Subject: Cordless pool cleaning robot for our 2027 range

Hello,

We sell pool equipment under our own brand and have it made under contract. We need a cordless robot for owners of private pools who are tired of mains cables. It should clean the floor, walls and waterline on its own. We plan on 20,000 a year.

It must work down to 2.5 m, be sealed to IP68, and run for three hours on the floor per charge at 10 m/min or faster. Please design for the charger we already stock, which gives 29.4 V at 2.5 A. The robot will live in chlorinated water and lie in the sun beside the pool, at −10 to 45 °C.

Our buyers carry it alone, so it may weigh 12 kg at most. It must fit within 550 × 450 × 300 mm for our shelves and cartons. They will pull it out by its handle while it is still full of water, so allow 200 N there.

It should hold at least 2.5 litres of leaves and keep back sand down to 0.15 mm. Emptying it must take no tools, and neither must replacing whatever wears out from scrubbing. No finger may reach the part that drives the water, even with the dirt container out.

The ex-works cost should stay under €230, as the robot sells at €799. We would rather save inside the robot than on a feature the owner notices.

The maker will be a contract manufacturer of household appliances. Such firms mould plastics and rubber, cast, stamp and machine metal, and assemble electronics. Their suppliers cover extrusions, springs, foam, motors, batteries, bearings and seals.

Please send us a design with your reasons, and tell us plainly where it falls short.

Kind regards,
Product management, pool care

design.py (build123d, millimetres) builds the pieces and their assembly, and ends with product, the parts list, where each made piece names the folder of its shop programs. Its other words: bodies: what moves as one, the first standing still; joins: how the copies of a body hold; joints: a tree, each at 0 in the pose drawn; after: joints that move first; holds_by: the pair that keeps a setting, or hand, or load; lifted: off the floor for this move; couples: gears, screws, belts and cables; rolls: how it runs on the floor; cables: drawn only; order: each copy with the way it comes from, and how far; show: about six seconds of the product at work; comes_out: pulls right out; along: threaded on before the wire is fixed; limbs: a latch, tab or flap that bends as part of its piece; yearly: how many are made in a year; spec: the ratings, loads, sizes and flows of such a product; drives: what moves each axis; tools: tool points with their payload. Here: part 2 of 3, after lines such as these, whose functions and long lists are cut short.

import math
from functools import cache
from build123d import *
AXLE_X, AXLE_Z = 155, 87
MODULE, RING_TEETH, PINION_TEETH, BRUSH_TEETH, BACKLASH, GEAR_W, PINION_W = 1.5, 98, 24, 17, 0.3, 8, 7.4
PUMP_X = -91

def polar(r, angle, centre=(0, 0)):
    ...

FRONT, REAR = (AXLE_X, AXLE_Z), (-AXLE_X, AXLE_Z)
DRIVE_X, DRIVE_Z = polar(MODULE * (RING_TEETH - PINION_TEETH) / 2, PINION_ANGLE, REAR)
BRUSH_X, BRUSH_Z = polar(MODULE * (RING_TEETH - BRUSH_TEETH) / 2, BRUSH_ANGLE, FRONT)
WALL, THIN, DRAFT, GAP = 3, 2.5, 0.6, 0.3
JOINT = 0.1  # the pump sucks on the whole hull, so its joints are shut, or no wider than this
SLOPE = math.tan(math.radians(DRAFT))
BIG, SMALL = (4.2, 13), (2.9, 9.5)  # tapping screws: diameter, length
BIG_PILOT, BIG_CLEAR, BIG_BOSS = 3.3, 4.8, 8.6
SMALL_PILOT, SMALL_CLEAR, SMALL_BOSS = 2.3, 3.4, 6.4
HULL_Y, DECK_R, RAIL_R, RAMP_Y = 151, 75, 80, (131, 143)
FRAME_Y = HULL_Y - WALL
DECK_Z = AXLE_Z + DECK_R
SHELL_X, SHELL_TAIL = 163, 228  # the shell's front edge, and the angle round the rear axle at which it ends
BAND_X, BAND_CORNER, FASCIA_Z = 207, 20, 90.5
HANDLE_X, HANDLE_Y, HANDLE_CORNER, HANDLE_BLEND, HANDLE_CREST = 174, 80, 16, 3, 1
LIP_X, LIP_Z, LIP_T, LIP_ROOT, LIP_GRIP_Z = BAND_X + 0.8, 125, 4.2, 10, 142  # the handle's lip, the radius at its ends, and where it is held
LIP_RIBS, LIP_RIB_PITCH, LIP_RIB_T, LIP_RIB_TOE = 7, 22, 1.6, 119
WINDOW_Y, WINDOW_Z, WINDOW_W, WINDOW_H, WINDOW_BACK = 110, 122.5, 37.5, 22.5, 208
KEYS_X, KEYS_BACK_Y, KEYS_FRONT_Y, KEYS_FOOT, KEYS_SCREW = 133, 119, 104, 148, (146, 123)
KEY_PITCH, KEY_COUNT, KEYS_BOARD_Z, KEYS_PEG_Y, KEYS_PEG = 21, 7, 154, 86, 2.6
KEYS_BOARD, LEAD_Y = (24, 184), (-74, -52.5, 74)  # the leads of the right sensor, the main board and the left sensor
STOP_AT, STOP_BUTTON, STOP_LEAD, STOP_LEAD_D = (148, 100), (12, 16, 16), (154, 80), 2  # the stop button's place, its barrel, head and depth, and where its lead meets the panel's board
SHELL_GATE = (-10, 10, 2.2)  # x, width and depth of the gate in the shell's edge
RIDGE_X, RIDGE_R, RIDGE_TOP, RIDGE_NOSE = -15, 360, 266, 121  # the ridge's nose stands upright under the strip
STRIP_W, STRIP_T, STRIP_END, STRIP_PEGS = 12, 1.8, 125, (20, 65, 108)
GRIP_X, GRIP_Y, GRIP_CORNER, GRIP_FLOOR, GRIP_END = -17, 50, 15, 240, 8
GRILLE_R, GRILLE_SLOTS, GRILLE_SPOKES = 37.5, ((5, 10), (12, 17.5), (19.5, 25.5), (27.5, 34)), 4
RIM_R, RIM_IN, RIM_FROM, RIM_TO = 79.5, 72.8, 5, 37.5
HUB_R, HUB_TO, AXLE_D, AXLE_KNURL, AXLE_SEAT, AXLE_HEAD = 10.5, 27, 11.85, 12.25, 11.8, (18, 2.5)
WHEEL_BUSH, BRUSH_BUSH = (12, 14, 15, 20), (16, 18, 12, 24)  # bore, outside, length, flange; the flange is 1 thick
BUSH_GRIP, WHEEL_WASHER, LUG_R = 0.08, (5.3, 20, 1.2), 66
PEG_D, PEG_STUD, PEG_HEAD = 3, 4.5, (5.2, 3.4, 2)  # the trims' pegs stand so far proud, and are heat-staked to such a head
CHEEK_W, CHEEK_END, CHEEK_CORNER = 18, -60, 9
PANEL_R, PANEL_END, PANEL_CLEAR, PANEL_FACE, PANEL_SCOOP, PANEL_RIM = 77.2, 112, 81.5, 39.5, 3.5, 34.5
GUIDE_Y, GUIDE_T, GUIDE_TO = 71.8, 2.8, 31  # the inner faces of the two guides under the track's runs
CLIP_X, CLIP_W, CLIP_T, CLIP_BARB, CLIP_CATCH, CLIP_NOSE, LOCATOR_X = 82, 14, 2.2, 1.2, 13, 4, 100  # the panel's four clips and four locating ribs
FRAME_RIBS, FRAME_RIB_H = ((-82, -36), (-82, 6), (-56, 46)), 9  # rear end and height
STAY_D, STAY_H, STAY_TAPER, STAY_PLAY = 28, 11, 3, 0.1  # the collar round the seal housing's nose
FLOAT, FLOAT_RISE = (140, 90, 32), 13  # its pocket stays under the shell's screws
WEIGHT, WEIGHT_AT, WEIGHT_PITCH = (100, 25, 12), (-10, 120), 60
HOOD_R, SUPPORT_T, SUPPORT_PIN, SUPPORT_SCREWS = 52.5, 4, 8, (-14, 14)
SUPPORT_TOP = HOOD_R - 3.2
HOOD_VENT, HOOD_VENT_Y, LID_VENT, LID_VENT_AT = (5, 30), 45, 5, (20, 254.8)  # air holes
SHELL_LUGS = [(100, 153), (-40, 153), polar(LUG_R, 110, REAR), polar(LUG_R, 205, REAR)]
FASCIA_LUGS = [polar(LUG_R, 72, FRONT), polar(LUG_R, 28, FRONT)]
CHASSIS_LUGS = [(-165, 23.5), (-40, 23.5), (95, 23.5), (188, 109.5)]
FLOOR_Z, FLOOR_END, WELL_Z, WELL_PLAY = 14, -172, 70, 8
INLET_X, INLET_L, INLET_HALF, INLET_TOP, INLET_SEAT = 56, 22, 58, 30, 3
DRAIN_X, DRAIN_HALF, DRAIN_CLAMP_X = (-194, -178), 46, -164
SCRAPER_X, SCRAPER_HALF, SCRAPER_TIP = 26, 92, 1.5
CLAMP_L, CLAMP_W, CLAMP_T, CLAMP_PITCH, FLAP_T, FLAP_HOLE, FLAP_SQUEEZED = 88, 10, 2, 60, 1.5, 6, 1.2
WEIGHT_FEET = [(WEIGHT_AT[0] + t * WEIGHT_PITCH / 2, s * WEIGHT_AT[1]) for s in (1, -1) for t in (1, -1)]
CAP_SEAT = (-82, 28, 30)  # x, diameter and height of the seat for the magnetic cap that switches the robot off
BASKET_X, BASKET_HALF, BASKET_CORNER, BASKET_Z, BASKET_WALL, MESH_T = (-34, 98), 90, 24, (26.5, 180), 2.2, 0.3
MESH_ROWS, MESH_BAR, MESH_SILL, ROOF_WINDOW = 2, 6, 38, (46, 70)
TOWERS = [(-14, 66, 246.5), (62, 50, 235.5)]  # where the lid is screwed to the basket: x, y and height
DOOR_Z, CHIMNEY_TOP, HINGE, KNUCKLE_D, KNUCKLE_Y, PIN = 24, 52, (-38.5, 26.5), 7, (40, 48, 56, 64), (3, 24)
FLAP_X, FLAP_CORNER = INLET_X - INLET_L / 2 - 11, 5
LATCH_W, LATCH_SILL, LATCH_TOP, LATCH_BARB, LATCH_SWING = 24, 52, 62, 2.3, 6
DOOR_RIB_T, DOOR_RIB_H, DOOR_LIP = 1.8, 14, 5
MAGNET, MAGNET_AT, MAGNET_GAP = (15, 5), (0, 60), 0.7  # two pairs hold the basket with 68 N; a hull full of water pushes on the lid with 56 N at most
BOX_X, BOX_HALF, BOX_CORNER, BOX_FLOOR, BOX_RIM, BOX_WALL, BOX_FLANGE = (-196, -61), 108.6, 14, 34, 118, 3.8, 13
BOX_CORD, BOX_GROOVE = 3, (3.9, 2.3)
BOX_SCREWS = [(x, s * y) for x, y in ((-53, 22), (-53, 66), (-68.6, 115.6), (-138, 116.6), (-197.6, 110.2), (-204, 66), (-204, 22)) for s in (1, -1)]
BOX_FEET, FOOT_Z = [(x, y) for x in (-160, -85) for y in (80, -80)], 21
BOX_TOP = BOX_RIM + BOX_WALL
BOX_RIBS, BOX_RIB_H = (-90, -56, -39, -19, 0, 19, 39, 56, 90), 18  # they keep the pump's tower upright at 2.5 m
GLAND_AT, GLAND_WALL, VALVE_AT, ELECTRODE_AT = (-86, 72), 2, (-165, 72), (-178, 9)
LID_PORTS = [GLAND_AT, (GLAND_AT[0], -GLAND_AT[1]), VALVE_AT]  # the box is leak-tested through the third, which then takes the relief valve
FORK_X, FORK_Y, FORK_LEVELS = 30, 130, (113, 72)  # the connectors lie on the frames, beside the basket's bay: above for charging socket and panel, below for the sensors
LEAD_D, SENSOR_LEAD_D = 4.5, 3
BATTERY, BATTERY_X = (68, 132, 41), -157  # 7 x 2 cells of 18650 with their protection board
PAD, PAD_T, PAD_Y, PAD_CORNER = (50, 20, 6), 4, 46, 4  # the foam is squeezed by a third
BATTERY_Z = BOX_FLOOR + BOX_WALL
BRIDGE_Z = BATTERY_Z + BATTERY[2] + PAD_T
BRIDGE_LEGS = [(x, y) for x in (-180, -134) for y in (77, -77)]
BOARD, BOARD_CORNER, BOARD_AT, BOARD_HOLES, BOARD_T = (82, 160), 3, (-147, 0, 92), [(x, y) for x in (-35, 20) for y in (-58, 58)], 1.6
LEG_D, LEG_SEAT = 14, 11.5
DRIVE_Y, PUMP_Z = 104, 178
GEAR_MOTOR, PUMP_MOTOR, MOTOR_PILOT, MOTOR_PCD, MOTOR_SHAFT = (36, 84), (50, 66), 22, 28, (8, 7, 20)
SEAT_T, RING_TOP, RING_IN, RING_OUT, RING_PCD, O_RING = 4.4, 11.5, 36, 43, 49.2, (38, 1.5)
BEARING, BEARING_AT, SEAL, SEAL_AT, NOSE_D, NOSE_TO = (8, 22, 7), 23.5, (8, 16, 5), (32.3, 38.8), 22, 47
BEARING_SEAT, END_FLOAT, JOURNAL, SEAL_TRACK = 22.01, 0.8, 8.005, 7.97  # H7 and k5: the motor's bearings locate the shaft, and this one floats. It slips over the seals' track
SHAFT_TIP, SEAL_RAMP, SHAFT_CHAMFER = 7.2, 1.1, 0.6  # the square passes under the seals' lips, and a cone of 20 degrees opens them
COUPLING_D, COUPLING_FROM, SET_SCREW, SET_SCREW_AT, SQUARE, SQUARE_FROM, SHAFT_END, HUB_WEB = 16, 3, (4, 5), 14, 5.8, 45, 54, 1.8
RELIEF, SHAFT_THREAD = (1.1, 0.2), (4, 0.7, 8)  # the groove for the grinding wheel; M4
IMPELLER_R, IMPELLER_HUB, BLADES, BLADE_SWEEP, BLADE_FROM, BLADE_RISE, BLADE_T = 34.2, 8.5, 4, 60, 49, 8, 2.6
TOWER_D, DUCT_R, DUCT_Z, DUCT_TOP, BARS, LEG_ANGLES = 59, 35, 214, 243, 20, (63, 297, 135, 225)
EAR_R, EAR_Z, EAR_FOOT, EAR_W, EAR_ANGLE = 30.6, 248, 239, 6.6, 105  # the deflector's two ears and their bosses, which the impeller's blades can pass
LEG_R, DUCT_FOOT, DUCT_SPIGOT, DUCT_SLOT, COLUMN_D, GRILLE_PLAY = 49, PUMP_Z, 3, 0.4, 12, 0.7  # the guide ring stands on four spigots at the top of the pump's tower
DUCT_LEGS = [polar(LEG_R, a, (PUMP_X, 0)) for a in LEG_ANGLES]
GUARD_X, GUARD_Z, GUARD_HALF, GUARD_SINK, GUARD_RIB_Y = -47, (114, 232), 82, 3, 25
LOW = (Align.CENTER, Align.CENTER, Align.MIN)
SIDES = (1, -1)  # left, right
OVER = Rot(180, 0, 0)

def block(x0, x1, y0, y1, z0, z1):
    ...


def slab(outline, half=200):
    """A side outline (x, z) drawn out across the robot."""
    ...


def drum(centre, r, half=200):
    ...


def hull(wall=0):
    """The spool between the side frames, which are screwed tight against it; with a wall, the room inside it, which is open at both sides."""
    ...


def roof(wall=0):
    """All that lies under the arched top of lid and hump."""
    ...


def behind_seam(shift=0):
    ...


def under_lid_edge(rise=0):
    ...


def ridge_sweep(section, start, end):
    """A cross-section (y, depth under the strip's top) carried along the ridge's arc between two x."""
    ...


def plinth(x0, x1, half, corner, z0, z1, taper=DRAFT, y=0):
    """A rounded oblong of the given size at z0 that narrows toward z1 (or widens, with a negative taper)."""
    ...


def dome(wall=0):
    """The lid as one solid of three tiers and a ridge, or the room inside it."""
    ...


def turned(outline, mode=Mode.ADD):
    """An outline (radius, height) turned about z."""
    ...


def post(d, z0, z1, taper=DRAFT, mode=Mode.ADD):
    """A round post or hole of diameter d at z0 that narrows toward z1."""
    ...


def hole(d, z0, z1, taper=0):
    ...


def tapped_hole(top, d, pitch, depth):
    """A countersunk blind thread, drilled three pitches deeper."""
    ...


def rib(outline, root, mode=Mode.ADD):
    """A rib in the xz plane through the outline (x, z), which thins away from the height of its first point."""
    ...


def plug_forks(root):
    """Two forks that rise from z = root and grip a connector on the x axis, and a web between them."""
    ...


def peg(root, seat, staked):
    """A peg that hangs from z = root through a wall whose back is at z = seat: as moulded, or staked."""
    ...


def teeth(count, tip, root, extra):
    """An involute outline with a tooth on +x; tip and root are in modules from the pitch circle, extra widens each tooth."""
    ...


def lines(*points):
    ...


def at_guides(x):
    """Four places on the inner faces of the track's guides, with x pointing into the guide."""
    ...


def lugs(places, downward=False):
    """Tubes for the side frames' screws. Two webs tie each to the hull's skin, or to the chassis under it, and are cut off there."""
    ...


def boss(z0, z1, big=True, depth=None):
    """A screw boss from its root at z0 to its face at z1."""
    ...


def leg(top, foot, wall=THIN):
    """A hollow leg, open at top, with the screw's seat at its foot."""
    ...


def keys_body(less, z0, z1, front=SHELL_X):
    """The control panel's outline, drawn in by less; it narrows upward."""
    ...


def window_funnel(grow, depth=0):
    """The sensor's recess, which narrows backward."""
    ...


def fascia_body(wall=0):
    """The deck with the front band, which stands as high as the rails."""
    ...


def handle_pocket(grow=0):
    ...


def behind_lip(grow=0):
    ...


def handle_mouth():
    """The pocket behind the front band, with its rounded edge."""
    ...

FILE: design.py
def handle_crest():
    """What is rounded off the band's edge where the fingers close over it."""
    band = (fascia_body() & block(BAND_X, 260, -HANDLE_Y, HANDLE_Y, LIP_Z, DECK_Z)).solid()
    return band - band.fillet(HANDLE_CREST, [band.edges().sort_by(Axis.Z)[-1]])


def make_fascia():
    inside = fascia_body(THIN / 2)
    with BuildPart() as ribs:  # they tie the handle's lip to the band, so that both bend as one beam
        with GridLocations(0, LIP_RIB_PITCH, 1, LIP_RIBS):
            rib([(LIP_X + 2, LIP_GRIP_Z), (AXLE_X + RAIL_R, LIP_GRIP_Z), (AXLE_X + RAIL_R, LIP_RIB_TOE), (LIP_X + 2, LIP_Z + 1)], LIP_RIB_T)
    with BuildPart() as fascia:
        add(fascia_body() - fascia_body(THIN))
        add(((handle_pocket(3.6) - handle_pocket()) & inside) - drum((BRUSH_X, BRUSH_Z), HOOD_R + WALL + JOINT))
        add((behind_lip(LIP_T) - behind_lip()) & block(LIP_X - LIP_ROOT, 260, -HANDLE_Y - 2, HANDLE_Y + 2, LIP_Z, 200) & inside)  # the handle's lip
        add(ribs.part & inside)
        add([handle_mouth(), handle_crest()], mode=Mode.SUBTRACT)
        add(block(SHELL_X + JOINT, 260, -200, 200, FASCIA_Z, 200), mode=Mode.INTERSECT)
        with Locations(*((0, s * WINDOW_Y) for s in SIDES)):
            add(window_funnel(1.75), mode=Mode.SUBTRACT)
        add(lugs(FASCIA_LUGS) & inside)
    return fascia.part


SENSOR = Plane((WINDOW_BACK, 0, WINDOW_Z), (0, 1, 0), (-1, 0, 0))  # z points backward from the recess's floor
SENSOR_SIZE, SENSOR_EARS, SENSOR_SEAT = (16, 11, 16), 12, 9


def make_sensor_bezel():
    with BuildPart() as bezel:
        add(window_funnel(1.6, 1.6) & drum(FRONT, RAIL_R + 1))
        add((SENSOR * plinth(-WINDOW_W / 2 - 2.5, WINDOW_W / 2 + 2.5, WINDOW_H / 2 + 2.3, 6, 0, -30, 0)) & (drum(FRONT, RAIL_R + 1) - drum(FRONT, RAIL_R)))
        add(window_funnel(0), mode=Mode.SUBTRACT)
        with Locations(SENSOR):
            add(block(-SENSOR_SIZE[0] / 2 - 0.2, SENSOR_SIZE[0] / 2 + 0.2, -SENSOR_SIZE[1] / 2 - 0.2, SENSOR_SIZE[1] / 2 + 0.2, 0, 1.6), mode=Mode.SUBTRACT)
            with Locations(*((s * SENSOR_EARS, 0) for s in SIDES)):
                boss(0.3, SENSOR_SEAT, big=False, depth=7.6)
    return bezel.part


def keys_dam(less):
    """The outline of the dam on which the board's rim lies, or the room inside it."""
    middle, (width, length) = (KEYS_X + SHELL_X) / 2, (size / 2 - 0.4 - less for size in KEYS_BOARD)
    return plinth(middle - width, middle + width, length, 2.2 - less, KEYS_BOARD_Z + BOARD_T, DECK_Z - 1, DRAFT if less else -DRAFT)


@cache
def make_control_panel():
    """A smoked tray, face up, over the touch keys and lamps."""
    top, middle = DECK_Z + 0.2, (KEYS_X + SHELL_X) / 2
    with BuildPart() as tray:
        add(keys_body(0, KEYS_FOOT, top))
        add(plinth(KEYS_SCREW[0] - 5, KEYS_SCREW[0] + 5, KEYS_SCREW[1] + 5, 4, KEYS_FOOT, KEYS_FOOT + THIN))
        add(keys_body(2, KEYS_FOOT, top - 2), mode=Mode.SUBTRACT)
        add(keys_dam(0) - keys_dam(1.1))
        with Locations(*((KEYS_SCREW[0], s * KEYS_SCREW[1]) for s in SIDES)):
            hole(SMALL_CLEAR, KEYS_FOOT, KEYS_FOOT + THIN)
        with Locations(STOP_AT):
            hole(STOP_BUTTON[0] + 0.2, top - 3, top)
        with Locations(*((middle, s * KEYS_PEG_Y) for s in SIDES)):
            post(4.4, top - 1, KEYS_BOARD_Z + BOARD_T)
            turned([(0, KEYS_BOARD_Z + BOARD_T), (KEYS_PEG / 2 + 0.045, KEYS_BOARD_Z + BOARD_T), (KEYS_PEG / 2 + 0.04, KEYS_BOARD_Z - 0.5), (KEYS_PEG / 2 - 0.4, KEYS_BOARD_Z - 1.5), (0, KEYS_BOARD_Z - 1.5)])  # they hold the board on the dam, against its springs
        with Locations((middle, 0)), GridLocations(1, KEY_PITCH, 1, KEY_COUNT):
            add(plinth(-5, 5, 6.5, 2, top, top - 0.5, 30), mode=Mode.SUBTRACT)
    return tray.part


def make_potting():
    """Poured into the upturned tray. It covers the board's back and edges and the jackets of the leads; the dam keeps it from keys and lamps."""
    middle = (KEYS_X + SHELL_X) / 2
    with BuildPart() as resin:
        add(keys_body(2, KEYS_FOOT, DECK_Z - 1.8) & block(0, 200, -200, 200, KEYS_FOOT + 0.5, DECK_Z))
        add([keys_dam(0), Pos(middle, 0, KEYS_BOARD_Z) * make_panel_board()], mode=Mode.SUBTRACT)
        for y, d in zip(LEAD_Y, (SENSOR_LEAD_D, LEAD_D, SENSOR_LEAD_D)):
            with Locations((middle, y)):
                hole(d, KEYS_FOOT, KEYS_BOARD_Z)  # filled by the lead
        with Locations(STOP_LEAD):
            hole(STOP_LEAD_D, KEYS_FOOT, KEYS_BOARD_Z)
        with Locations(STOP_AT):
            hole(STOP_BUTTON[0], KEYS_FOOT, DECK_Z)  # filled by the stop button
        add(make_control_panel(), mode=Mode.SUBTRACT)
    return resin.part


def make_panel_board():
    with BuildPart() as board:
        with BuildSketch():
            RectangleRounded(*KEYS_BOARD, 2)
            with Locations(*((0, s * KEYS_PEG_Y) for s in SIDES)):
                Circle(KEYS_PEG / 2, mode=Mode.SUBTRACT)
        extrude(amount=BOARD_T)
    return board.part


def make_port_cap():
    """Stretched over the socket's barrel; z points out of the rear."""
    with BuildPart() as cap:
        turned([(6.65, 2), (9.5, 2), (9.5, 5.5), (11.5, 5.5), (11.5, 2), (14, 2), (14, 8.5), (12.5, 10), (0, 10), (0, 8.2), (6.65, 8.2)])
        rib([(-11, 9.5), (11, 9.5), (8, 15), (-8, 15)], 4)
    return cap.part


def clip_window(reach=GUIDE_T + 1):
    return block(-0.6, reach, -CLIP_W / 2, CLIP_W / 2, CLIP_CATCH - CLIP_NOSE - 1, CLIP_CATCH + 0.1)


@cache
def make_right_frame():
    local = lambda x, z: (x, z - AXLE_Z)
    length, high, _ = FLOAT
    section = lambda z0, z1: Face(Wire.make_polygon([(r - s * (z + WALL) * SLOPE, 0, z) for r, s, z in ((RAIL_R - THIN, 1, z0), (RAIL_R - THIN, 1, z1), (RAIL_R, -1, z1), (RAIL_R, -1, z0))]))
    cheek, bevel = section(-WALL, -CHEEK_W), section(-CHEEK_W, -CHEEK_W - CHEEK_CORNER)
    top, seat = math.degrees(math.asin((FASCIA_Z - GAP - AXLE_Z) / RAIL_R)), (BRUSH_BUSH[1] - BUSH_GRIP) / 2
    housing = Pos(0, 0, DRIVE_Y - HULL_Y + STAY_PLAY) * make_seal_housing()
    with BuildPart() as frame:
        with BuildSketch():
            SlotCenterToCenter(2 * AXLE_X, 2 * RAIL_R)
        extrude(amount=-WALL)
        add(Pos(AXLE_X, 0) * Rot(0, 0, CHEEK_END) * Solid.revolve(cheek, top - CHEEK_END, Axis.Z))  # the cheek beside the brush
        corner = Wire.make_polygon([(AXLE_X, FASCIA_Z - GAP - AXLE_Z - dy, -CHEEK_W - dz) for dy, dz in ((0, 0), (CHEEK_CORNER, 0), (0, CHEEK_CORNER))])
        add(Solid.extrude(Face(corner), (RAIL_R, 0, 0)) & (Pos(AXLE_X, 0) * Solid.revolve(bevel, 360, Axis.Z)))  # and the corner of the opening
        with Locations(*((0, s * (GUIDE_Y + GUIDE_T / 2 - GUIDE_TO * SLOPE)) for s in SIDES)):
            rib([(-PANEL_END + 1, 0), (PANEL_END - 1, 0), (PANEL_END - 2, GUIDE_TO), (-PANEL_END + 2, GUIDE_TO)], GUIDE_T)  # guides under the track's runs
        with Locations(*at_guides(CLIP_X)):
            add(clip_window(), mode=Mode.SUBTRACT)
        with Locations((SHELL_GATE[0], RAIL_R)):  # room for the stub of the shell's gate
            add(block(-SHELL_GATE[1] / 2 - 1, SHELL_GATE[1] / 2 + 1, -WALL - 0.5, -0.5, -WALL, 0.6 - WALL), mode=Mode.SUBTRACT)
        with Locations((0, FLOAT_RISE)):
            add(plinth(-length / 2 - 2.3, length / 2 + 2.3, high / 2 + 2.3, 12.3, 0, 12) - plinth(-length / 2 - GAP, length / 2 + GAP, high / 2 + GAP, 10.3, 0, 12, -DRAFT))
        with Locations(*(Pos(*local(FORK_X, z), FORK_Y - HULL_Y) * OVER for z in FORK_LEVELS)):
            plug_forks(FORK_Y - FRAME_Y - 1)
        for x, y in FRAME_RIBS:
            with Locations((0, y)):
                rib([(x, -WALL), (128, -WALL), (118, -WALL - FRAME_RIB_H), (x + 10, -WALL - FRAME_RIB_H)], 2.2)
        with Locations(*((s * AXLE_X, 0) for s in SIDES)):
            post(19, 0, AXLE_SEAT)
            with PolarLocations(0, 6):
                rib([(8, 0), (32, 0), (32, 0.8), (11, AXLE_SEAT - 1), (8, AXLE_SEAT - 1)], 2.2)
            turned([(0, -WALL), (AXLE_KNURL / 2 + 0.4, -WALL), (AXLE_KNURL / 2 - 0.04, 0.5 - WALL), (AXLE_KNURL / 2 - 0.04, AXLE_SEAT), (0, AXLE_SEAT)], Mode.SUBTRACT)
        with Locations(local(BRUSH_X, BRUSH_Z)):
            post(BRUSH_BUSH[1] + 5.5, -WALL, 1 - BRUSH_BUSH[2])
            turned([(0, 0), (seat + 0.4, 0), (seat, -0.4), (seat, -20), (0, -20)], Mode.SUBTRACT)
        with Locations(local(DRIVE_X, DRIVE_Z)):  # a collar bears on the seal housing's shoulder, so that suction and track can't draw the wheel onto its pinion
            post(STAY_D, -WALL, -WALL - STAY_H)
            for end, taper in ((0, 0), (-WALL - STAY_H, -STAY_TAPER)):
                hole(NOSE_D + 0.2, -WALL, end, taper)
            add(housing, mode=Mode.SUBTRACT)
        with Locations(*(local(*at) for at in SHELL_LUGS + FASCIA_LUGS + CHASSIS_LUGS)):
            hole(BIG_CLEAR, -WALL, 0)
    return frame.part


def make_left_frame():
    return mirror(make_right_frame(), Plane.YZ)


def chassis_side(depth):
    """The side view of all that lies under the chassis, to so far into its wall."""
    r, brush = HOOD_R + depth, (BRUSH_X, BRUSH_Z)
    tail, foot = polar(DECK_R - depth, SHELL_TAIL, REAR), (BRUSH_X - r - 1, FLOOR_Z + depth)
    points = [polar(r, 30, brush), (260, polar(r, 30, brush)[1]), (260, -40), (tail[0] - 60, -40), polar(DECK_R + 40, SHELL_TAIL, REAR), tail, (FLOOR_END + depth / 4, FLOOR_Z + depth), foot, polar(r, 179, brush)]
    arc = Edge.make_three_point_arc(*((x, -200, z) for x, z in (polar(r, a, brush) for a in (179, 100, 30))))
    return Solid.extrude(Face(Wire([arc, *lines(*((x, -200, z) for x, z in points))])), (0, 400, 0))


def inlet(grow, z0, z1, taper=DRAFT):
    return plinth(INLET_X - INLET_L / 2 - grow, INLET_X + INLET_L / 2 + grow, INLET_HALF + grow, 4 + grow, z0, z1, taper)


SCRAPER_CLAMPS = [(SCRAPER_X, s * SCRAPER_HALF / 2) for s in SIDES]


def clamp_holes(*clamps):
    return [(x, y + s * CLAMP_PITCH / 2) for x, y in clamps for s in SIDES]


def make_chassis():
    floor, throat, (x0, x1) = FLOOR_Z + WALL, DOOR_Z - 4, BASKET_X
    room = lambda grow, taper: plinth(x0 - grow, x1 + grow, BASKET_HALF + grow, BASKET_CORNER + grow, floor - 1, WELL_Z, taper)
    with BuildPart() as chassis:
        add((chassis_side(WALL) - chassis_side(0)) & (block(-260, AXLE_X + 40, -FRAME_Y, FRAME_Y, 0, 200) + drum(FRONT, RAIL_R - THIN - JOINT, FRAME_Y)))
        add(hull() & slab([polar(r, SHELL_TAIL + a, REAR) for r, a in ((DECK_R - 1, 0), (RAIL_R + 1, 0), (RAIL_R + 1, 1.8), (DECK_R - 1, 1.8))]) - block(-300, 0, -RAMP_Y[0] - 4, RAMP_Y[0] + 4, 0, 100))  # shuts the ends of the shell's rails
        with Locations(*((0, s * HOOD_VENT_Y) for s in SIDES)):
            add(plinth(BRUSH_X - HOOD_VENT[0] / 2, BRUSH_X + HOOD_VENT[0] / 2, HOOD_VENT[1] / 2, 2, BRUSH_Z, BRUSH_Z + HOOD_R + 2 * WALL, 0), mode=Mode.SUBTRACT)  # into the handle's pocket
        add(room(WELL_PLAY + 2.9, DRAFT) - room(WELL_PLAY, -DRAFT) - plinth(-70, 0, BASKET_HALF - 5, 2, floor - 1, WELL_Z, -1))  # the basket's well, open toward the pump
        with Locations(*(Pos(x, s * BASKET_HALF) * Rot(0, 0, s * 90) for x in (x0 + 34, x1 - 34) for s in SIDES), *(Pos(x1, s * 45) for s in SIDES)):  # ribs that guide and carry the basket
            rib([(-12, floor - 1), (WELL_PLAY + 1, floor - 1), (WELL_PLAY + 1, WELL_Z), (6, WELL_Z), (1, 50), (0.6, DOOR_Z), (-11.8, DOOR_Z)], 2.6)
        for y in (-50, 50):  # floor ribs
            with Locations((0, y)):
                rib([(FLOOR_END + 4, floor - 1), (x0 - 14, floor - 1), (x0 - 15, 28), (FLOOR_END + 5, 28)], 2.2)
                rib([(x1 + WELL_PLAY + 1, floor - 1), (BRUSH_X - HOOD_R - 2.5, floor - 1), (BRUSH_X - HOOD_R - 1.5, 50), (x1 + WELL_PLAY + 1, 50)], 2.4)
        add([inlet(THIN, floor - 1, INLET_TOP), inlet(THIN + INLET_SEAT, floor - 1, DOOR_Z)])  # the basket's door seals on this shoulder
        add([inlet(0, FLOOR_Z, INLET_TOP), inlet(INLET_SEAT, FLOOR_Z, throat), inlet(INLET_SEAT - 0.1, throat, throat + INLET_SEAT + 0.2, 45)], mode=Mode.SUBTRACT)
        with GridLocations(1, 27, 1, 3):
            add(plinth(*DRAIN_X, 11.5, 2, 0, 40, 0), mode=Mode.SUBTRACT)
        with Locations(*clamp_holes((DRAIN_CLAMP_X, 0), *SCRAPER_CLAMPS)):
            post(SMALL_BOSS, floor - 1, DOOR_Z - 1)
            hole(SMALL_PILOT, FLOOR_Z, DOOR_Z - 2.2)
        with Locations(*BOX_FEET, *WEIGHT_FEET):  # the screws' heads lie sunk in the sole
            post(16, floor - 1, FOOT_Z)
            hole(10.5, FLOOR_Z, FOOT_Z - WALL, 3)
            hole(BIG_CLEAR, FLOOR_Z, FOOT_Z)
        with Locations(*WEIGHT_FEET):
            hole(5.5, FLOOR_Z, FOOT_Z)
        with Locations(*((MAGNET_AT[0], s * MAGNET_AT[1]) for s in SIDES)):
            post(MAGNET[0] + 4, floor - 1, DOOR_Z - MAGNET_GAP)
            hole(MAGNET[0] + 0.2, DOOR_Z - MAGNET_GAP - MAGNET[1], DOOR_Z)
            hole(MAGNET[0] - 3, floor, DOOR_Z)
        with Locations((CAP_SEAT[0], 0)):
            post(CAP_SEAT[1] + 2 * THIN, floor - 1, CAP_SEAT[2] + THIN, 1)
            hole(CAP_SEAT[1], FLOOR_Z, CAP_SEAT[2], 1)
        with Locations(*((BRUSH_X + x, 0, BRUSH_Z + SUPPORT_TOP) for x in SUPPORT_SCREWS)):
            post(7.6, WALL, 0)
            hole(SMALL_CLEAR, 0, 10)
            hole(6.4, WALL, 10)
        with Locations(*(Plane((AXLE_X, s * FRAME_Y, AXLE_Z), z_dir=(0, -s, 0)) for s in SIDES)):
            hole(AXLE_HEAD[0] + 1, 0, AXLE_HEAD[1] + 0.5)
        add(lugs(CHASSIS_LUGS, downward=True) - chassis_side(WALL / 2))
    return chassis.part


def make_magnetic_cap():
    """A soft plug, pulled out by its fin before use. Its magnet is magnetised after moulding."""
    r, top, foot = CAP_SEAT[1] / 2 + 0.3, CAP_SEAT[2], FLOOR_Z + 0.5
    floor, hub = top - MAGNET[1] - 1.5, MAGNET[0] / 2 + 1.6
    with BuildPart() as cap:
        turned([(r - THIN, foot), (r, foot), (r - 0.3, top - 1.5), (r - 1.3, top), (0, top), (0, floor), (hub, floor), (hub + 0.2, top - THIN), (r - THIN - 0.4, top - THIN)])
        rib([(-8, floor + 0.5), (8, floor + 0.5), (7, foot - 4), (-7, foot - 4)], 3)
        hole(MAGNET[0], top - MAGNET[1], top)
    return cap.part


def make_weight():
    length, width, height = WEIGHT
    with BuildPart() as weight:
        Box(length, width, height, align=LOW)
        with GridLocations(WEIGHT_PITCH, 1, 2, 1):
            hole(5, 0, height)  # M5
    return weight.part


def make_flap_clamp():
    with BuildPart() as clamp:
        add(plinth(-CLAMP_W / 2, CLAMP_W / 2, CLAMP_L / 2, 3, 0, CLAMP_T, 3))
        with Locations(*clamp_holes((0, 0))):
            post(FLAP_HOLE - 0.3, 0, -FLAP_SQUEEZED, 0)  # the screws tighten on these collars, not on the rubber
            hole(SMALL_CLEAR, -FLAP_SQUEEZED, CLAMP_T)
    return clamp.part


def make_scraper():
    back = SCRAPER_X - CLAMP_W / 2 - 1
    with BuildPart() as scraper:
        add(slab([(SCRAPER_X + 6, FLOOR_Z), (back - 3, FLOOR_Z), (back - 2.2, SCRAPER_TIP), (back - 1, SCRAPER_TIP), (back, FLOOR_Z - FLAP_T), (SCRAPER_X + 6, FLOOR_Z - FLAP_T)], SCRAPER_HALF))
        with Locations(*clamp_holes(*SCRAPER_CLAMPS)):
            hole(FLAP_HOLE, 0, FLOOR_Z)
    return scraper.part


def make_drain_flap():
    """Sucked shut in use; the water inside pushes it open when the robot hangs by its handle. It stands shut here"""
    upper = [(DRAIN_CLAMP_X + 6, FLOOR_Z), (FLOOR_END, FLOOR_Z), polar(DECK_R, SHELL_TAIL + 0.6, REAR)]
    with BuildPart() as flap:
        add(slab(upper + [(x, z - t) for (x, z), t in zip(upper[::-1], (3.5, FLAP_T, FLAP_T))], DRAIN_HALF))
        with Locations(*clamp_holes((DRAIN_CLAMP_X, 0))):
            hole(FLAP_HOLE, 0, FLOOR_Z)
    return flap.part


# ======== Lid and basket
def grip(grow=0):
    return plinth(-90, GRIP_END + grow, GRIP_Y + grow, GRIP_CORNER + grow, GRIP_FLOOR - grow, 275, -1)


def grip_opening():
    return plinth(-90, GRIP_X, GRIP_Y, GRIP_CORNER, GRIP_FLOOR + 5, 275, -1)


def ridge_z(x):
    return RIDGE_TOP - RIDGE_R + math.sqrt(RIDGE_R ** 2 - (x - RIDGE_X) ** 2)


def strip_seat(x):
    """The land inside the lid on which a peg of the strip is staked."""
    return ridge_z(x) - STRIP_T - THIN - 1.6


def lid_vents():
    """Two air holes through the front wall of the grip, just under the roof."""
    y, z = LID_VENT_AT
    return [block(GRIP_END - 1, GRIP_END + THIN + 0.8, s * y - LID_VENT / 2, s * y + LID_VENT / 2, z, z + LID_VENT) for s in SIDES]


def make_lid():
    with BuildPart() as lid:
        add(dome() - dome(THIN) - under_lid_edge())
        add((grip(THIN) - grip()) & roof(THIN / 2))  # fingers reach under the roof
        add([grip_opening(), behind_seam(GAP), *lid_vents()], mode=Mode.SUBTRACT)
        with BuildPart(mode=Mode.PRIVATE) as bosses:
            for x, y, z in TOWERS:
                with Locations((x, y), (x, -y)):
                    boss(z + 22, z, depth=12)
        add(bosses.part & roof(THIN / 2))
        for x in STRIP_PEGS:
            with Locations(Pos(x, 0) * Rot(0, 0, 90)):
                post(PEG_HEAD[0] + 0.6, ridge_z(x) - STRIP_T - 1.3, strip_seat(x))
                hole(PEG_D + 0.1, strip_seat(x), ridge_z(x))
    return lid.part


def make_lid_strip(staked=True):
    with BuildPart() as strip:
        add(ridge_sweep([(STRIP_W / 2 - 0.3, 0), (STRIP_W / 2, STRIP_T)], RIDGE_X, STRIP_END + 2) & plinth(RIDGE_X, STRIP_END, STRIP_W / 2 + 1, 6, 200, 280, 0))
        for x in STRIP_PEGS:
            with Locations((x, 0)):
                peg(ridge_z(x) - 1, strip_seat(x), staked)
    return strip.part


def basket_body(less, z0=BASKET_Z[0], z1=BASKET_Z[1], taper=DRAFT):
    less += (z0 - BASKET_Z[0]) * SLOPE
    return plinth(BASKET_X[0] + less, BASKET_X[1] - less, BASKET_HALF - less, BASKET_CORNER - less, z0, z1, taper)


def knuckles(first, last, bore, z):
    for s in SIDES:
        with Locations(Plane((HINGE[0], 0, HINGE[1]), (1, 0, 0), (0, s, 0))):
            post(KNUCKLE_D, first, last, 0)
        add(block(HINGE[0], BASKET_X[0] + 1, *sorted((s * first, s * last)), *z))
        with Locations(Plane((HINGE[0], 0, HINGE[1]), (1, 0, 0), (0, s, 0))):
            hole(bore, first, last)


def make_basket():
    (x0, x1), (z0, z1) = BASKET_X, BASKET_Z
    high = (z1 - 10 - MESH_SILL + MESH_BAR) / MESH_ROWS
    with BuildPart() as basket:
        add(basket_body(0) - basket_body(BASKET_WALL, z0, z1 - BASKET_WALL))
        for normal, flat, count in (((1, 0, 0), 2 * (BASKET_HALF - BASKET_CORNER), 3), ((0, 1, 0), x1 - x0 - 2 * BASKET_CORNER, 2)):
            with BuildSketch(Plane(((x0 + x1) / 2, 0, (MESH_SILL + z1 - 10) / 2), (0, 0, 1), normal)):
                with GridLocations(high, (flat + 4) / count, MESH_ROWS, count):
                    RectangleRounded(high - MESH_BAR, (flat + 4) / count - MESH_BAR, 3)
            extrude(amount=100, both=True, mode=Mode.SUBTRACT)
        with BuildSketch(Plane(((x0 + x1) / 2, 0, z1))):  # the air leaves through the mesh of the roof
            with GridLocations(ROOF_WINDOW[0] + MESH_BAR, 1, 2, 1):
                RectangleRounded(*ROOF_WINDOW, 3)
        extrude(amount=-BASKET_WALL, mode=Mode.SUBTRACT)
        add((basket_body(0) - basket_body(BASKET_WALL)) & block(x1 - 5, x1, -22, 22, MESH_SILL - 1, LATCH_SILL))  # the latch's sill
        for x, y, z in TOWERS:
            with Locations((x, y), (x, -y)):
                leg(z1 - BASKET_WALL, z)
        for first in (0, 2):
            knuckles(KNUCKLE_Y[first], KNUCKLE_Y[first + 1], PIN[0] - 0.05, (z0, z0 + KNUCKLE_D / 2))
    return basket.part


def make_mesh():
    """Pushed into the finished frame on a mandrel, and heat-welded to it round each window."""
    top = BASKET_Z[1] - BASKET_WALL
    with BuildPart() as mesh:
        add(basket_body(BASKET_WALL, MESH_SILL - 4, top) - basket_body(BASKET_WALL + MESH_T, MESH_SILL - 4, top - MESH_T))
        with Locations(*((x, s * y) for x, y, _ in TOWERS for s in SIDES)):
            hole(LEG_D - 2, top - 1, top)
    return mesh.part


def make_basket_door():
    """It shuts flat on the basket's rim, and the pump's suction on the lid presses the two together."""
    top, front = BASKET_Z[0], BASKET_X[1] + GAP
    with BuildPart() as door:
        add(basket_body(0, DOOR_Z, top))
        add(basket_body(BASKET_WALL + 0.2, top, top + DOOR_LIP) - basket_body(BASKET_WALL + 1.9, top, top + DOOR_LIP, -DRAFT))
        add(inlet(THIN + 0.5 + BASKET_WALL, top, CHIMNEY_TOP))
        for y, end in ((MAGNET_AT[1], BASKET_X[0] + BASKET_WALL + 1), (LATCH_W / 2 + DOOR_RIB_T, BASKET_X[1] - BASKET_WALL - 1)):  # ribs from the chimney carry the magnets' pull to hinge and latch
            with Locations((0, y), (0, -y)):
                rib([(end, top), (INLET_X, top), (INLET_X, top + DOOR_RIB_H), (end + math.copysign(DOOR_RIB_H, INLET_X - end), top + DOOR_RIB_H), (end, top + DOOR_LIP)], DOOR_RIB_T)
        add(inlet(THIN + 0.5, DOOR_Z, CHIMNEY_TOP), mode=Mode.SUBTRACT)
        with Locations(Pos(FLAP_X, 0) * Rot(0, 0, 90)):
            rib([(-CLAMP_PITCH / 2, top), (CLAMP_PITCH / 2, top), (CLAMP_PITCH / 2, CHIMNEY_TOP), (-CLAMP_PITCH / 2, CHIMNEY_TOP)], 2.2)
        with Locations(*clamp_holes((FLAP_X, 0))):
            post(8, top, CHIMNEY_TOP)
            hole(4.4, DOOR_Z, CHIMNEY_TOP - 8, DRAFT)
            hole(SMALL_PILOT, CHIMNEY_TOP - 8, CHIMNEY_TOP)
        with Locations(*((MAGNET_AT[0], s * MAGNET_AT[1]) for s in SIDES)):
            post(MAGNET[0] + 4, top, DOOR_Z + MAGNET[1] + 1.5)
            hole(MAGNET[0], DOOR_Z, DOOR_Z + MAGNET[1])
        add(block(front - 4, front + 2.4, -LATCH_W, LATCH_W, DOOR_Z, top))
        sill, tip = LATCH_SILL + 0.2, front - LATCH_BARB  # the latch's barb lies on the sill of the middle window
        add(block(tip - 0.2, front + 0.2, -LATCH_W / 2, LATCH_W / 2, DOOR_Z, top), mode=Mode.SUBTRACT)
        rib([(front + 0.2, DOOR_Z), (front + 2.4, DOOR_Z), (front + 2, sill + 3), (front + 3.4, LATCH_TOP), (front + 1.8, LATCH_TOP), (tip, sill + 0.8), (tip, sill), (front, sill)], LATCH_W)
        knuckles(KNUCKLE_Y[1] + GAP, KNUCKLE_Y[2] - GAP, PIN[0] + 0.25, (DOOR_Z, top))
    return door.part

def make_inlet_flap():
    """Lifted by the flow, it keeps the dirt in when the pump stops."""
    with BuildPart() as flap:
        add(plinth(FLAP_X - CLAMP_W / 2 - 1, INLET_X + INLET_L / 2 + 6, INLET_HALF + 6, FLAP_CORNER, 0, FLAP_T, 0))
        with Locations(*clamp_holes((FLAP_X, 0))):
            hole(FLAP_HOLE, 0, FLAP_T)
    return flap.part


# ======== Motor box and pump
def outward(s, x=0, z=AXLE_Z, y=HULL_Y):
    """A place on side s whose z points outward and whose y points up."""
    return Plane((x, s * y, z), (-s, 0, 0), (0, s, 0)).location


DRIVE = {s: outward(s, DRIVE_X, DRIVE_Z, DRIVE_Y) for s in SIDES}
PUMP = Pos(PUMP_X, 0, PUMP_Z)


def box_body(grow, z0, z1, taper=DRAFT):
    return plinth(BOX_X[0] - grow, BOX_X[1] + grow, BOX_HALF + grow, BOX_CORNER + grow, z0, z1, taper)


def motor_seat():
    """The motor is screwed to the inside of the wall; the ring outside takes the seal housing."""
    post(RING_OUT, 1.5, RING_TOP)
    with PolarLocations(RING_PCD / 2, 4):
        rib([(-5, 1.5), (0, 1.5), (0, RING_TOP), (-5, RING_TOP)], SMALL_BOSS - 0.6)
        boss(1.5, RING_TOP, big=False, depth=7.8)
    turned([(0, SEAT_T), (RING_IN / 2 - 0.1, SEAT_T), (RING_IN / 2, RING_TOP - 0.5), (RING_IN / 2 + 0.4, RING_TOP), (0, RING_TOP)], Mode.SUBTRACT)
    hole(MOTOR_PILOT + 0.1, -1, SEAT_T)
    with PolarLocations(MOTOR_PCD / 2, 4, 45):
        hole(3.4, -1, SEAT_T)


def make_motor_tub():
    length, width, _ = BATTERY
    wide, deep = BOX_GROOVE
    with BuildPart() as tub:
        add([box_body(0, BOX_RIM, BOX_FLOOR), box_body(BOX_FLANGE, BOX_RIM, BOX_RIM - 4.2, 1)])
        add(box_body(0.3 - BOX_WALL, BOX_RIM, BATTERY_Z), mode=Mode.SUBTRACT)
        add(box_body(0.5 + wide / 2, BOX_RIM, BOX_RIM - deep, 0) - box_body(0.5 - wide / 2, BOX_RIM, BOX_RIM - deep, 0), mode=Mode.SUBTRACT)
        with Locations(*BOX_SCREWS):
            post(BIG_BOSS, BOX_RIM, BOX_RIM - 11)
            hole(BIG_PILOT, BOX_RIM, BOX_RIM - 11, DRAFT)
        for x, y in BOX_SCREWS:  # a gusset from each boss to the wall
            inner = min(max(x, BOX_X[0] + BOX_CORNER), BOX_X[1] - BOX_CORNER), min(max(y, BOX_CORNER - BOX_HALF), BOX_HALF - BOX_CORNER)
            with Locations(Plane((x, y, BOX_RIM), (inner[0] - x, inner[1] - y, 0), (0, 0, 1))):
                rib([(3, -3), (10, -3), (10, -21), (3, -10)], 2.8)
        with Locations(*BOX_FEET):
            boss(BOX_FLOOR + 1, FOOT_Z)
        with Locations(*BRIDGE_LEGS):
            boss(BATTERY_Z - 1, BATTERY_Z + LEG_SEAT)
        for s in SIDES:
            with Locations(*((DRIVE_X + t * MOTOR_PCD * 0.354, 0) for t in SIDES)):  # two upright lands square the motor in the drafted wall
                add(block(-3, 3, *sorted((s * DRIVE_Y, s * (DRIVE_Y + 2))), BATTERY_Z, DRIVE_Z + 15))
            with Locations((BATTERY_X, s * (width / 2 + 1.7))):  # the battery's cradle
                rib([(-length / 2 + 16, BATTERY_Z), (length / 2 - 16, BATTERY_Z), (length / 2 - 17, BATTERY_Z + 14), (-length / 2 + 17, BATTERY_Z + 14)], 2.4)
        with Locations(Pos(BATTERY_X + length / 2 + 2, 0) * Rot(0, 0, 90)):
            rib([(-width / 2, BATTERY_Z), (width / 2, BATTERY_Z), (width / 2 - 1, BATTERY_Z + 10), (1 - width / 2, BATTERY_Z + 10)], 2.4)
        with Locations(*(Pos(sum(BOX_X) / 2, y) for y in (-66, -33, 33, 66))):  # ribs against the water's pressure
            rib([(-58, BOX_FLOOR), (58, BOX_FLOOR), (40, BOX_FLOOR - 9), (-40, BOX_FLOOR - 9)], 2.4)
        with Locations(*DRIVE.values()):
            motor_seat()
    return tub.part


def make_motor_lid():
    top, shoulder = PUMP_Z + SEAT_T, DUCT_FOOT - LEG_SEAT - 0.5
    with BuildPart() as lid:
        add(box_body(BOX_FLANGE, BOX_RIM, BOX_TOP, 1))
        add(box_body(-BOX_WALL, BOX_RIM, BOX_RIM - 10, 1.5) - box_body(-BOX_WALL - 2.6, BOX_RIM, BOX_RIM - 10, -DRAFT) - block(PUMP_X, 0, -LEG_R, LEG_R, 0, 200))  # a lip that locates and stiffens it
        with Locations(*(Pos(sum(BOX_X) / 2, y) for y in BOX_RIBS)):
            rib([(-67, BOX_TOP), (67, BOX_TOP), (66, BOX_TOP + BOX_RIB_H / 2), (52, BOX_TOP + BOX_RIB_H), (-52, BOX_TOP + BOX_RIB_H), (-66, BOX_TOP + BOX_RIB_H / 2)], 2.6)
        with Locations((PUMP_X, 0)):  # the pump motor's tower, and a web to each column of the guide ring
            post(TOWER_D, top, BOX_RIM, -DRAFT)
            with Locations(*(Rot(0, 0, angle) for angle in LEG_ANGLES)):
                rib([(TOWER_D / 2 - 1, BOX_TOP), (LEG_R, BOX_TOP), (LEG_R, shoulder), (TOWER_D / 2 - 1, shoulder)], 2.8)
            hole(TOWER_D - 2 * BOX_WALL, PUMP_Z, BOX_RIM, -DRAFT)
        with Locations(PUMP):
            motor_seat()
        with Locations(*DUCT_LEGS):
            post(COLUMN_D, shoulder, BOX_TOP - 1, -DRAFT)
            hole(COLUMN_D - 4.4, BOX_RIM, shoulder - THIN, DRAFT)
            boss(shoulder, DUCT_FOOT, depth=LEG_SEAT)
        with Locations(*BOX_SCREWS):
            hole(BIG_CLEAR, BOX_RIM, BOX_TOP)
        with Locations(*LID_PORTS):
            hole(12.2, BOX_RIM, BOX_TOP)
            hole(24, BOX_RIM, BOX_TOP - GLAND_WALL, 5)
        with Locations(*((ELECTRODE_AT[0], s * ELECTRODE_AT[1]) for s in SIDES)):
            post(7.5, BOX_TOP, BOX_TOP + 8)
            hole(PIN[0] + 0.1, BOX_RIM, BOX_TOP + 8)  # sealed with epoxy
    return lid.part


def make_gap_filler():
    """Leads the pump motor's heat into the wetted wall of its tower."""
    low, high, motor = BOX_RIM + 2, PUMP_Z - 2, PUMP_MOTOR[0] / 2
    wall = lambda z: TOWER_D / 2 - BOX_WALL + (PUMP_Z - z) * SLOPE
    with BuildPart() as filler:
        turned([(motor, low), (wall(low), low), (wall(high), high), (motor, high)])
    return filler.part


def make_battery_bridge():
    """Holds the battery down and carries the main board."""
    with BuildPart() as bridge:
        add(plinth(BATTERY_X - 33.5, BATTERY_X + 34, 86, 8, BRIDGE_Z, BRIDGE_Z + THIN))
        with Locations(*BRIDGE_LEGS):
            leg(BRIDGE_Z + THIN, BATTERY_Z + LEG_SEAT)
        with Locations(*((BOARD_AT[0] + x, y) for x, y in BOARD_HOLES)):
            boss(BRIDGE_Z + 1, BOARD_AT[2], big=False, depth=BOARD_AT[2] - BRIDGE_Z)
        with Locations(*(Pos(BATTERY_X + x, 0) * Rot(0, 0, 90) for x in (-14, 14))):
            rib([(-70, BRIDGE_Z + 1), (70, BRIDGE_Z + 1), (66, BRIDGE_Z + 5), (-66, BRIDGE_Z + 5)], 2)
    return bridge.part


def make_battery_pad():
    with BuildPart() as pad:
        add(plinth(-PAD[0] / 2, PAD[0] / 2, PAD[1] / 2, PAD_CORNER, 0, PAD[2], 0))
    return pad.part


def make_main_board():
    with BuildPart() as board:
        with BuildSketch():
            RectangleRounded(*BOARD, BOARD_CORNER)
            with Locations(*BOARD_HOLES):
                Circle(1.6, mode=Mode.SUBTRACT)
        extrude(amount=BOARD_T)
    return board.part


def make_seal_housing(stock=0):
    """The bearing's seat is moulded with stock, and bored."""
    spigot, seat, shoulder, face = RING_IN / 2 - 0.12, BEARING_SEAT / 2, BEARING_AT + BEARING[2] + END_FLOAT, RING_TOP + WALL
    cord = (O_RING[0] + O_RING[1]) / 2
    (first, second), lip, web = SEAL_AT, SEAL[1] / 2, SEAL[0] / 2 + 0.6  # the seals lie on either side of a web, with grease between
    inside = [(NOSE_D / 2 - 2.5, NOSE_TO), (lip + 0.3, second + SEAL[2] + 1), (lip, second + SEAL[2]), (lip, second), (web, second), (web, first + SEAL[2]), (lip, first + SEAL[2]), (lip, first),
              (lip + 0.4, shoulder + 0.4), (seat - 1.8, shoulder + 0.4), (seat - 1.8, shoulder - stock), (seat - stock, shoulder - stock), (seat - stock, BEARING_AT - 0.5 + 2.3 * stock), (spigot - 2.6, face - 1.5), (spigot - 2.4, RING_TOP - 2)]
    outside = [(spigot - 0.5, RING_TOP - 2), (spigot, RING_TOP - 1.5), (spigot, RING_TOP), (cord - 1.05, RING_TOP), (cord - 1.05, RING_TOP + 1.15), (cord + 1.05, RING_TOP + 1.15), (cord + 1.05, RING_TOP), (RING_PCD / 2 + 4.4, RING_TOP),
               (RING_PCD / 2 + 4.3, face), (spigot + 0.4, face), (seat + 3.2, BEARING_AT + 1), (seat + 3, shoulder + 1), (NOSE_D / 2 + 0.3, first + 2.5), (NOSE_D / 2, NOSE_TO - 0.6), (NOSE_D / 2 - 0.6, NOSE_TO)]
    with BuildPart() as housing:
        turned(inside + outside)
        with PolarLocations(RING_PCD / 2, 4):
            hole(SMALL_CLEAR, RING_TOP, face)
    return housing.part


def make_output_shaft():
    """The flat floor of its bore stops on the end of the motor's shaft."""
    r, track, tip, bore, floor, beyond = JOURNAL / 2, SEAL_TRACK / 2, SHAFT_TIP / 2, MOTOR_SHAFT[0] / 2 + 0.01, MOTOR_SHAFT[2], BEARING_AT + BEARING[2] + 0.5
    with BuildPart() as shaft:
        turned([(0, COUPLING_FROM), (COUPLING_D / 2 - 0.4, COUPLING_FROM), (COUPLING_D / 2, COUPLING_FROM + 0.4), (COUPLING_D / 2, BEARING_AT - 1), (r + 1.5, BEARING_AT - 1), (r + 1.5, BEARING_AT),
                (r - RELIEF[1], BEARING_AT), (r - RELIEF[1], BEARING_AT + RELIEF[0]), (r, BEARING_AT + RELIEF[0]), (r, beyond), (track, beyond),
                (track, SQUARE_FROM - SEAL_RAMP), (tip, SQUARE_FROM), (tip, SHAFT_END - SHAFT_CHAMFER), (tip - SHAFT_CHAMFER, SHAFT_END), (0, SHAFT_END)])
        turned([(0, COUPLING_FROM), (bore + 0.4, COUPLING_FROM), (bore, COUPLING_FROM + 0.4), (bore, floor), (0, floor)], Mode.SUBTRACT)
        tapped_hole(SHAFT_END, *SHAFT_THREAD)
        with PolarLocations(0, 4):
            add(block(SQUARE / 2, r, -r, r, SQUARE_FROM, SHAFT_END), mode=Mode.SUBTRACT)
        with Locations(Pos(0, 0, SET_SCREW_AT) * Rot(0, 90, 0)):
            hole(SET_SCREW[0], 0, COUPLING_D)  # M4
    return shaft.part


def shaft_hub(top, recess):
    """Fits the shaft's square and is screwed to its end."""
    half = SQUARE / 2 + 0.12
    post(14, SQUARE_FROM + 0.5, SHAFT_END, -DRAFT)
    add(plinth(-half, half, half, 0.8, SQUARE_FROM, SHAFT_END), mode=Mode.SUBTRACT)
    hole(4.4, SHAFT_END, top)
    hole(recess, top, SHAFT_END + HUB_WEB, 2)


def make_drive_pinion():
    start = HULL_Y - DRIVE_Y + RIM_FROM - 0.8
    with BuildPart() as pinion:
        extrude(Pos(0, 0, start) * teeth(PINION_TEETH, 1, 1.25, -BACKLASH / 2), PINION_W, dir=(0, 0, 1))
        turned([(6, start), (13.6, start), (13.5, SHAFT_END - 0.7), (6, SHAFT_END - 0.7)], Mode.SUBTRACT)
        shaft_hub(start + PINION_W, 27)
    return pinion.part


def helical(first, last, z0, z1, reach, depth):
    """A sector between two angles whose top winds from z0 to z1; it is so deep, or stands on z = 0."""
    def section(k):
        top = z0 + (z1 - z0) * k
        low = top - depth if depth else 0
        return Rot(0, 0, (first - last) * k - first) * Wire.make_polygon([(IMPELLER_HUB - 1.5, 0, low), (reach, 0, low), (reach, 0, top), (IMPELLER_HUB - 1.5, 0, top)])
    return Solid.make_loft([section(k / 4) for k in range(5)])


def under_blades(reach, level=BLADE_T / 2):
    """The sectors under a line that climbs along each blade and drops again to the next."""
    low, high = BLADE_FROM + level, BLADE_FROM + BLADE_RISE + level
    pair = helical(0, BLADE_SWEEP, low, high, reach, None), helical(BLADE_SWEEP, 360 / BLADES, high, low, reach, None)
    return [Rot(0, 0, 360 * k / BLADES) * sector for k in range(BLADES) for sector in pair]


def make_impeller():
    """Turns anticlockwise, seen from above, which tightens its screw. Its hub is drafted both ways from the blades."""
    foot, top = BLADE_FROM - 0.5, BLADE_FROM + BLADE_RISE + BLADE_T + 0.5
    skirt = Solid.make_cone(IMPELLER_HUB + 0.2, IMPELLER_HUB + 0.4, top - foot, Plane.XY.offset(foot))
    with BuildPart() as impeller:
        post(2 * IMPELLER_HUB, foot, top)
        add([skirt & sector for sector in under_blades(IMPELLER_R)])
        with PolarLocations(0, BLADES):
            add(helical(0, BLADE_SWEEP, BLADE_FROM + BLADE_T, BLADE_FROM + BLADE_T + BLADE_RISE, IMPELLER_R, BLADE_T))
        shaft_hub(top, 12.4)
    return impeller.part


def make_guide_ring():
    """A bell mouth round the impeller. The sockets in its feet are radial slots, which centre it however it shrinks."""
    lip, flare, ear = DUCT_Z + THIN, DUCT_R + 8, DUCT_Z + THIN / 2
    sole, socket = DUCT_FOOT - DUCT_SPIGOT, BIG_BOSS / 2 - 0.03  # 0.1 clear of the drafted spigot
    slot = lambda r, z0, z1, taper: plinth(-r - DUCT_SLOT, r + DUCT_SLOT, r, r - 0.2, z0, z1, taper)
    with BuildPart() as duct:
        with Locations((PUMP_X, 0)):
            turned([(DUCT_R - 0.05, EAR_FOOT), (DUCT_R, DUCT_TOP), (DUCT_R + THIN, DUCT_TOP), (DUCT_R + 2.8, DUCT_Z + 10), (DUCT_R + 4.2, DUCT_Z + 5.5), (flare - 0.5, lip), (flare + 0.5, lip), (flare + 0.5, DUCT_Z), (flare - 1.5, DUCT_Z), (DUCT_R + 2, DUCT_Z + 4), (DUCT_R + 0.15, DUCT_Z + 9.5)])
            with PolarLocations(EAR_R, 2, EAR_ANGLE):
                rib([(0, EAR_FOOT), (DUCT_R + 1 - EAR_R, EAR_FOOT), (DUCT_R + 1 - EAR_R, DUCT_TOP), (0, DUCT_TOP)], SMALL_BOSS - 0.6)
                boss(EAR_FOOT, EAR_Z, big=False, depth=EAR_Z - EAR_FOOT)
            with PolarLocations(0, BARS, LEG_ANGLES[0]):  # a cage round the intake, too close for a finger
                rib([(flare - 5.6, DUCT_Z + 4.6), (flare + 0.3, DUCT_Z + 1.6), (flare - 0.1, PUMP_Z + SEAT_T), (flare - 5.2, PUMP_Z + SEAT_T)], 2.6)
        with Locations(*(Plane((GUARD_X, y, ear), z_dir=(-1, 0, 0)) for _, y in DUCT_LEGS[:2])):
            post(SMALL_BOSS, GUARD_SINK, GUARD_X - DUCT_LEGS[0][0] - 5, 0)
            hole(SMALL_PILOT, GUARD_SINK, GUARD_SINK + 9, DRAFT)
        with Locations(*(Pos(*at) * Rot(0, 0, angle) for at, angle in zip(DUCT_LEGS, LEG_ANGLES))):
            leg(lip, DUCT_FOOT)
            post(LEG_D - 2 * (lip - DUCT_FOOT) * SLOPE, DUCT_FOOT, sole)
            add([slot(socket, DUCT_FOOT, sole, -DRAFT), slot(socket + 0.5, sole, sole + 0.6, 45)], mode=Mode.SUBTRACT)
    return duct.part


def make_deflector():
    """The outlet grille, with vanes that take the swirl out of the jet."""
    foot, top, (inner, outer) = DUCT_TOP + GAP, RIDGE_TOP, GRILLE_SLOTS[-1]
    with BuildPart() as deflector:
        with Locations((PUMP_X, 0)):
            post(2 * GRILLE_R, foot, top)
        add(Pos(PUMP_X, 0, foot) * Solid.make_cone(DUCT_R, DUCT_R - (top - foot) * SLOPE, top - foot) & roof(WALL), mode=Mode.SUBTRACT)
        with BuildSketch(Plane((PUMP_X, 0, foot))):
            for r0, r1 in GRILLE_SLOTS[::-1]:
                Circle(r1)
                Circle(r0, mode=Mode.SUBTRACT)
            with PolarLocations(outer / 2, GRILLE_SPOKES, 45):
                Rectangle(outer + 2, 2.2, mode=Mode.SUBTRACT)
        extrude(amount=top - foot, mode=Mode.SUBTRACT)
        with Locations((PUMP_X, 0)):
            with PolarLocations(0, GRILLE_SPOKES, 45):
                rib([(0, top), (DUCT_R + 1, top), (DUCT_R + 1, foot + 2), (0, foot + 2)], 2)
            with PolarLocations(0, 2, EAR_ANGLE):  # the screws go in through the outer slot
                rib([(outer - 0.25, top), (DUCT_R + 1, top), (DUCT_R + 1, EAR_Z), (inner + 0.1, EAR_Z), (inner + 0.1, EAR_Z + THIN), (outer - 0.4, EAR_Z + THIN)], EAR_W)
            with PolarLocations(EAR_R, 2, EAR_ANGLE):
                hole(SMALL_CLEAR, EAR_Z, EAR_Z + THIN)
        add(roof(), mode=Mode.INTERSECT)
    return deflector.part


GUARD = Plane((GUARD_X, 0, 0), (0, 1, 0), (1, 0, 0))  # x across the robot, y up, z forward


def make_inlet_cover():
    """Keeps fingers from the impeller when the basket is out. Its screws lie sunk, and two ribs guide the basket's back."""
    (low, high), guide = GUARD_Z, BASKET_X[0] - 1 - GUARD_X
    with BuildPart() as guard:
        with BuildSketch():
            with Locations((0, (low + high) / 2)):
                RectangleRounded(2 * GUARD_HALF, high - low, 14)
            with Locations((0, high - 65)), GridLocations(10, 39, 15, 2):
                SlotOverall(35, 7, rotation=90, mode=Mode.SUBTRACT)
            with Locations((0, high - 14)), GridLocations(10, 1, 7, 1):
                SlotOverall(18, 7, rotation=90, mode=Mode.SUBTRACT)
        extrude(amount=THIN)
        with Locations(*((y, DUCT_Z + THIN / 2) for _, y in DUCT_LEGS[:2])):
            post(11.5, 0, -GUARD_SINK)
            hole(7, THIN, THIN - GUARD_SINK, 2)
            hole(SMALL_CLEAR, 0, -GUARD_SINK)
        with Locations(*(Pos(s * GUARD_RIB_Y, 0) * Rot(0, 0, 90) for s in SIDES)):
            rib([(low + 2, THIN), (high - 2, THIN), (high - 22, guide), (low + 16, guide)], 2)
    return guard.part


# ======== Bought parts
def pan_screw(d, length, head, high, pointed=False):
    tip = [(0.1 * d, -length), (d / 2, 0.8 * d - length)] if pointed else [(0.38 * d, -length), (d / 2, 0.12 * d - length)]
    with BuildPart() as screw:
        turned([(0, -length), *tip, (d / 2, 0), (head / 2, 0), (head / 2, 0.5 * high), (0.42 * head, 0.83 * high), (0.3 * head, high), (0, high)])
        with Locations((0, 0, 0.35 * high)), PolarLocations(0, 2, 0, 180):
            Box(0.52 * head, 0.2 * d, high, align=LOW, mode=Mode.SUBTRACT)
    return screw.part


def make_big_screw():
    return pan_screw(*BIG, 8, 3.45, True)


def make_small_screw():
    return pan_screw(*SMALL, 5.5, 2.4, True)


def make_motor_screw():
    return pan_screw(3, 10, 5.6, 2.4)


def make_hub_screw():
    return pan_screw(4, 8, 8, 3.1)


def make_wheel_screw():
    return pan_screw(5, 12, 9.5, 3.7)


def make_set_screw():
    d, length = SET_SCREW
    with BuildPart() as screw:
        turned([(0, 0), (d / 2, 0), (d / 2, 0.5 - length), (d / 2 - 0.5, -length), (0, -length)])
        with BuildSketch():
            RegularPolygon(d / 4, 6, major_radius=False)
        extrude(amount=-2, mode=Mode.SUBTRACT)
    return screw.part


def tube(bore, outside, z0, z1):
    with BuildPart() as part:
        turned([(bore / 2, z0), (outside / 2, z0), (outside / 2, z1), (bore / 2, z1)])
    return part.part


def make_wheel_washer():
    bore, outside, thick = WHEEL_WASHER
    return tube(bore, outside, 0, thick)


def make_pin():
    return tube(0, PIN[0], 0, PIN[1])


def make_magnet():
    return tube(0, MAGNET[0], 0, MAGNET[1])


def make_bearing_inner():
    return tube(BEARING[0], 12.5, 0, BEARING[2])


def make_bearing_outer():
    r, wide = BEARING[1] / 2, BEARING[2]
    with BuildPart() as outer:
        turned([(6.3, 0), (r - 0.3, 0), (r, 0.3), (r, wide - 0.3), (r - 0.3, wide), (6.3, wide)])
    return outer.part


def flanged_bush(bore, outside, length, flange):
    with BuildPart() as bush:
        with Locations((0, 0, 1 - length)):
            Cylinder(outside / 2, length, align=LOW)
        chamfer(bush.edges().filter_by(GeomType.CIRCLE).sort_by(Axis.Z)[0], 0.8, 0.8 * math.tan(math.radians(30)), reference=bush.faces().filter_by(GeomType.CYLINDER)[0])
        Cylinder(flange / 2, 1, align=LOW)
        Cylinder(bore / 2, 3 * length, mode=Mode.SUBTRACT)
        rims = bush.edges().filter_by(GeomType.CIRCLE).group_by(Axis.Z)[-1].sort_by(SortBy.RADIUS)
        chamfer(rims[0], 0.3)
        fillet(rims[-1], 0.2)
    return bush.part


def make_wheel_bush():
    return flanged_bush(*WHEEL_BUSH)


def make_brush_bush():
    return flanged_bush(*BRUSH_BUSH)


def make_shaft_seal():
    """As it is sold: the lip is under size and the rubber jacket over size."""
    r, outside, wide = SEAL[0] / 2 - 0.25, SEAL[1] / 2 + 0.12, SEAL[2]
    with BuildPart() as seal:
        turned([(outside - 0.3, 0), (outside, 0.5), (outside, wide), (outside - 1.1, wide), (outside - 1.1, 1.4), (r + 1.6, 1.4), (r + 1.9, wide - 0.6), (r + 0.9, wide - 0.4), (r, wide - 1.4), (r + 0.9, 1.2), (r + 0.9, 0)])
    return seal.part


def make_housing_o_ring():
    with BuildPart() as seal:
        Torus(sum(O_RING) / 2, O_RING[1] / 2)
    return seal.part


def make_box_o_ring():
    """As it lies in its groove."""
    with BuildPart() as seal:
        with BuildSketch(mode=Mode.PRIVATE) as way:
            RectangleRounded(BOX_X[1] - BOX_X[0] + 1, 2 * BOX_HALF + 1, BOX_CORNER + 0.5)
        with BuildSketch(Plane.YZ):
            with Locations((BOX_HALF + 0.5, 0)):
                Circle(BOX_CORD / 2)
        sweep(path=way.sketch.wire())
    return seal.part
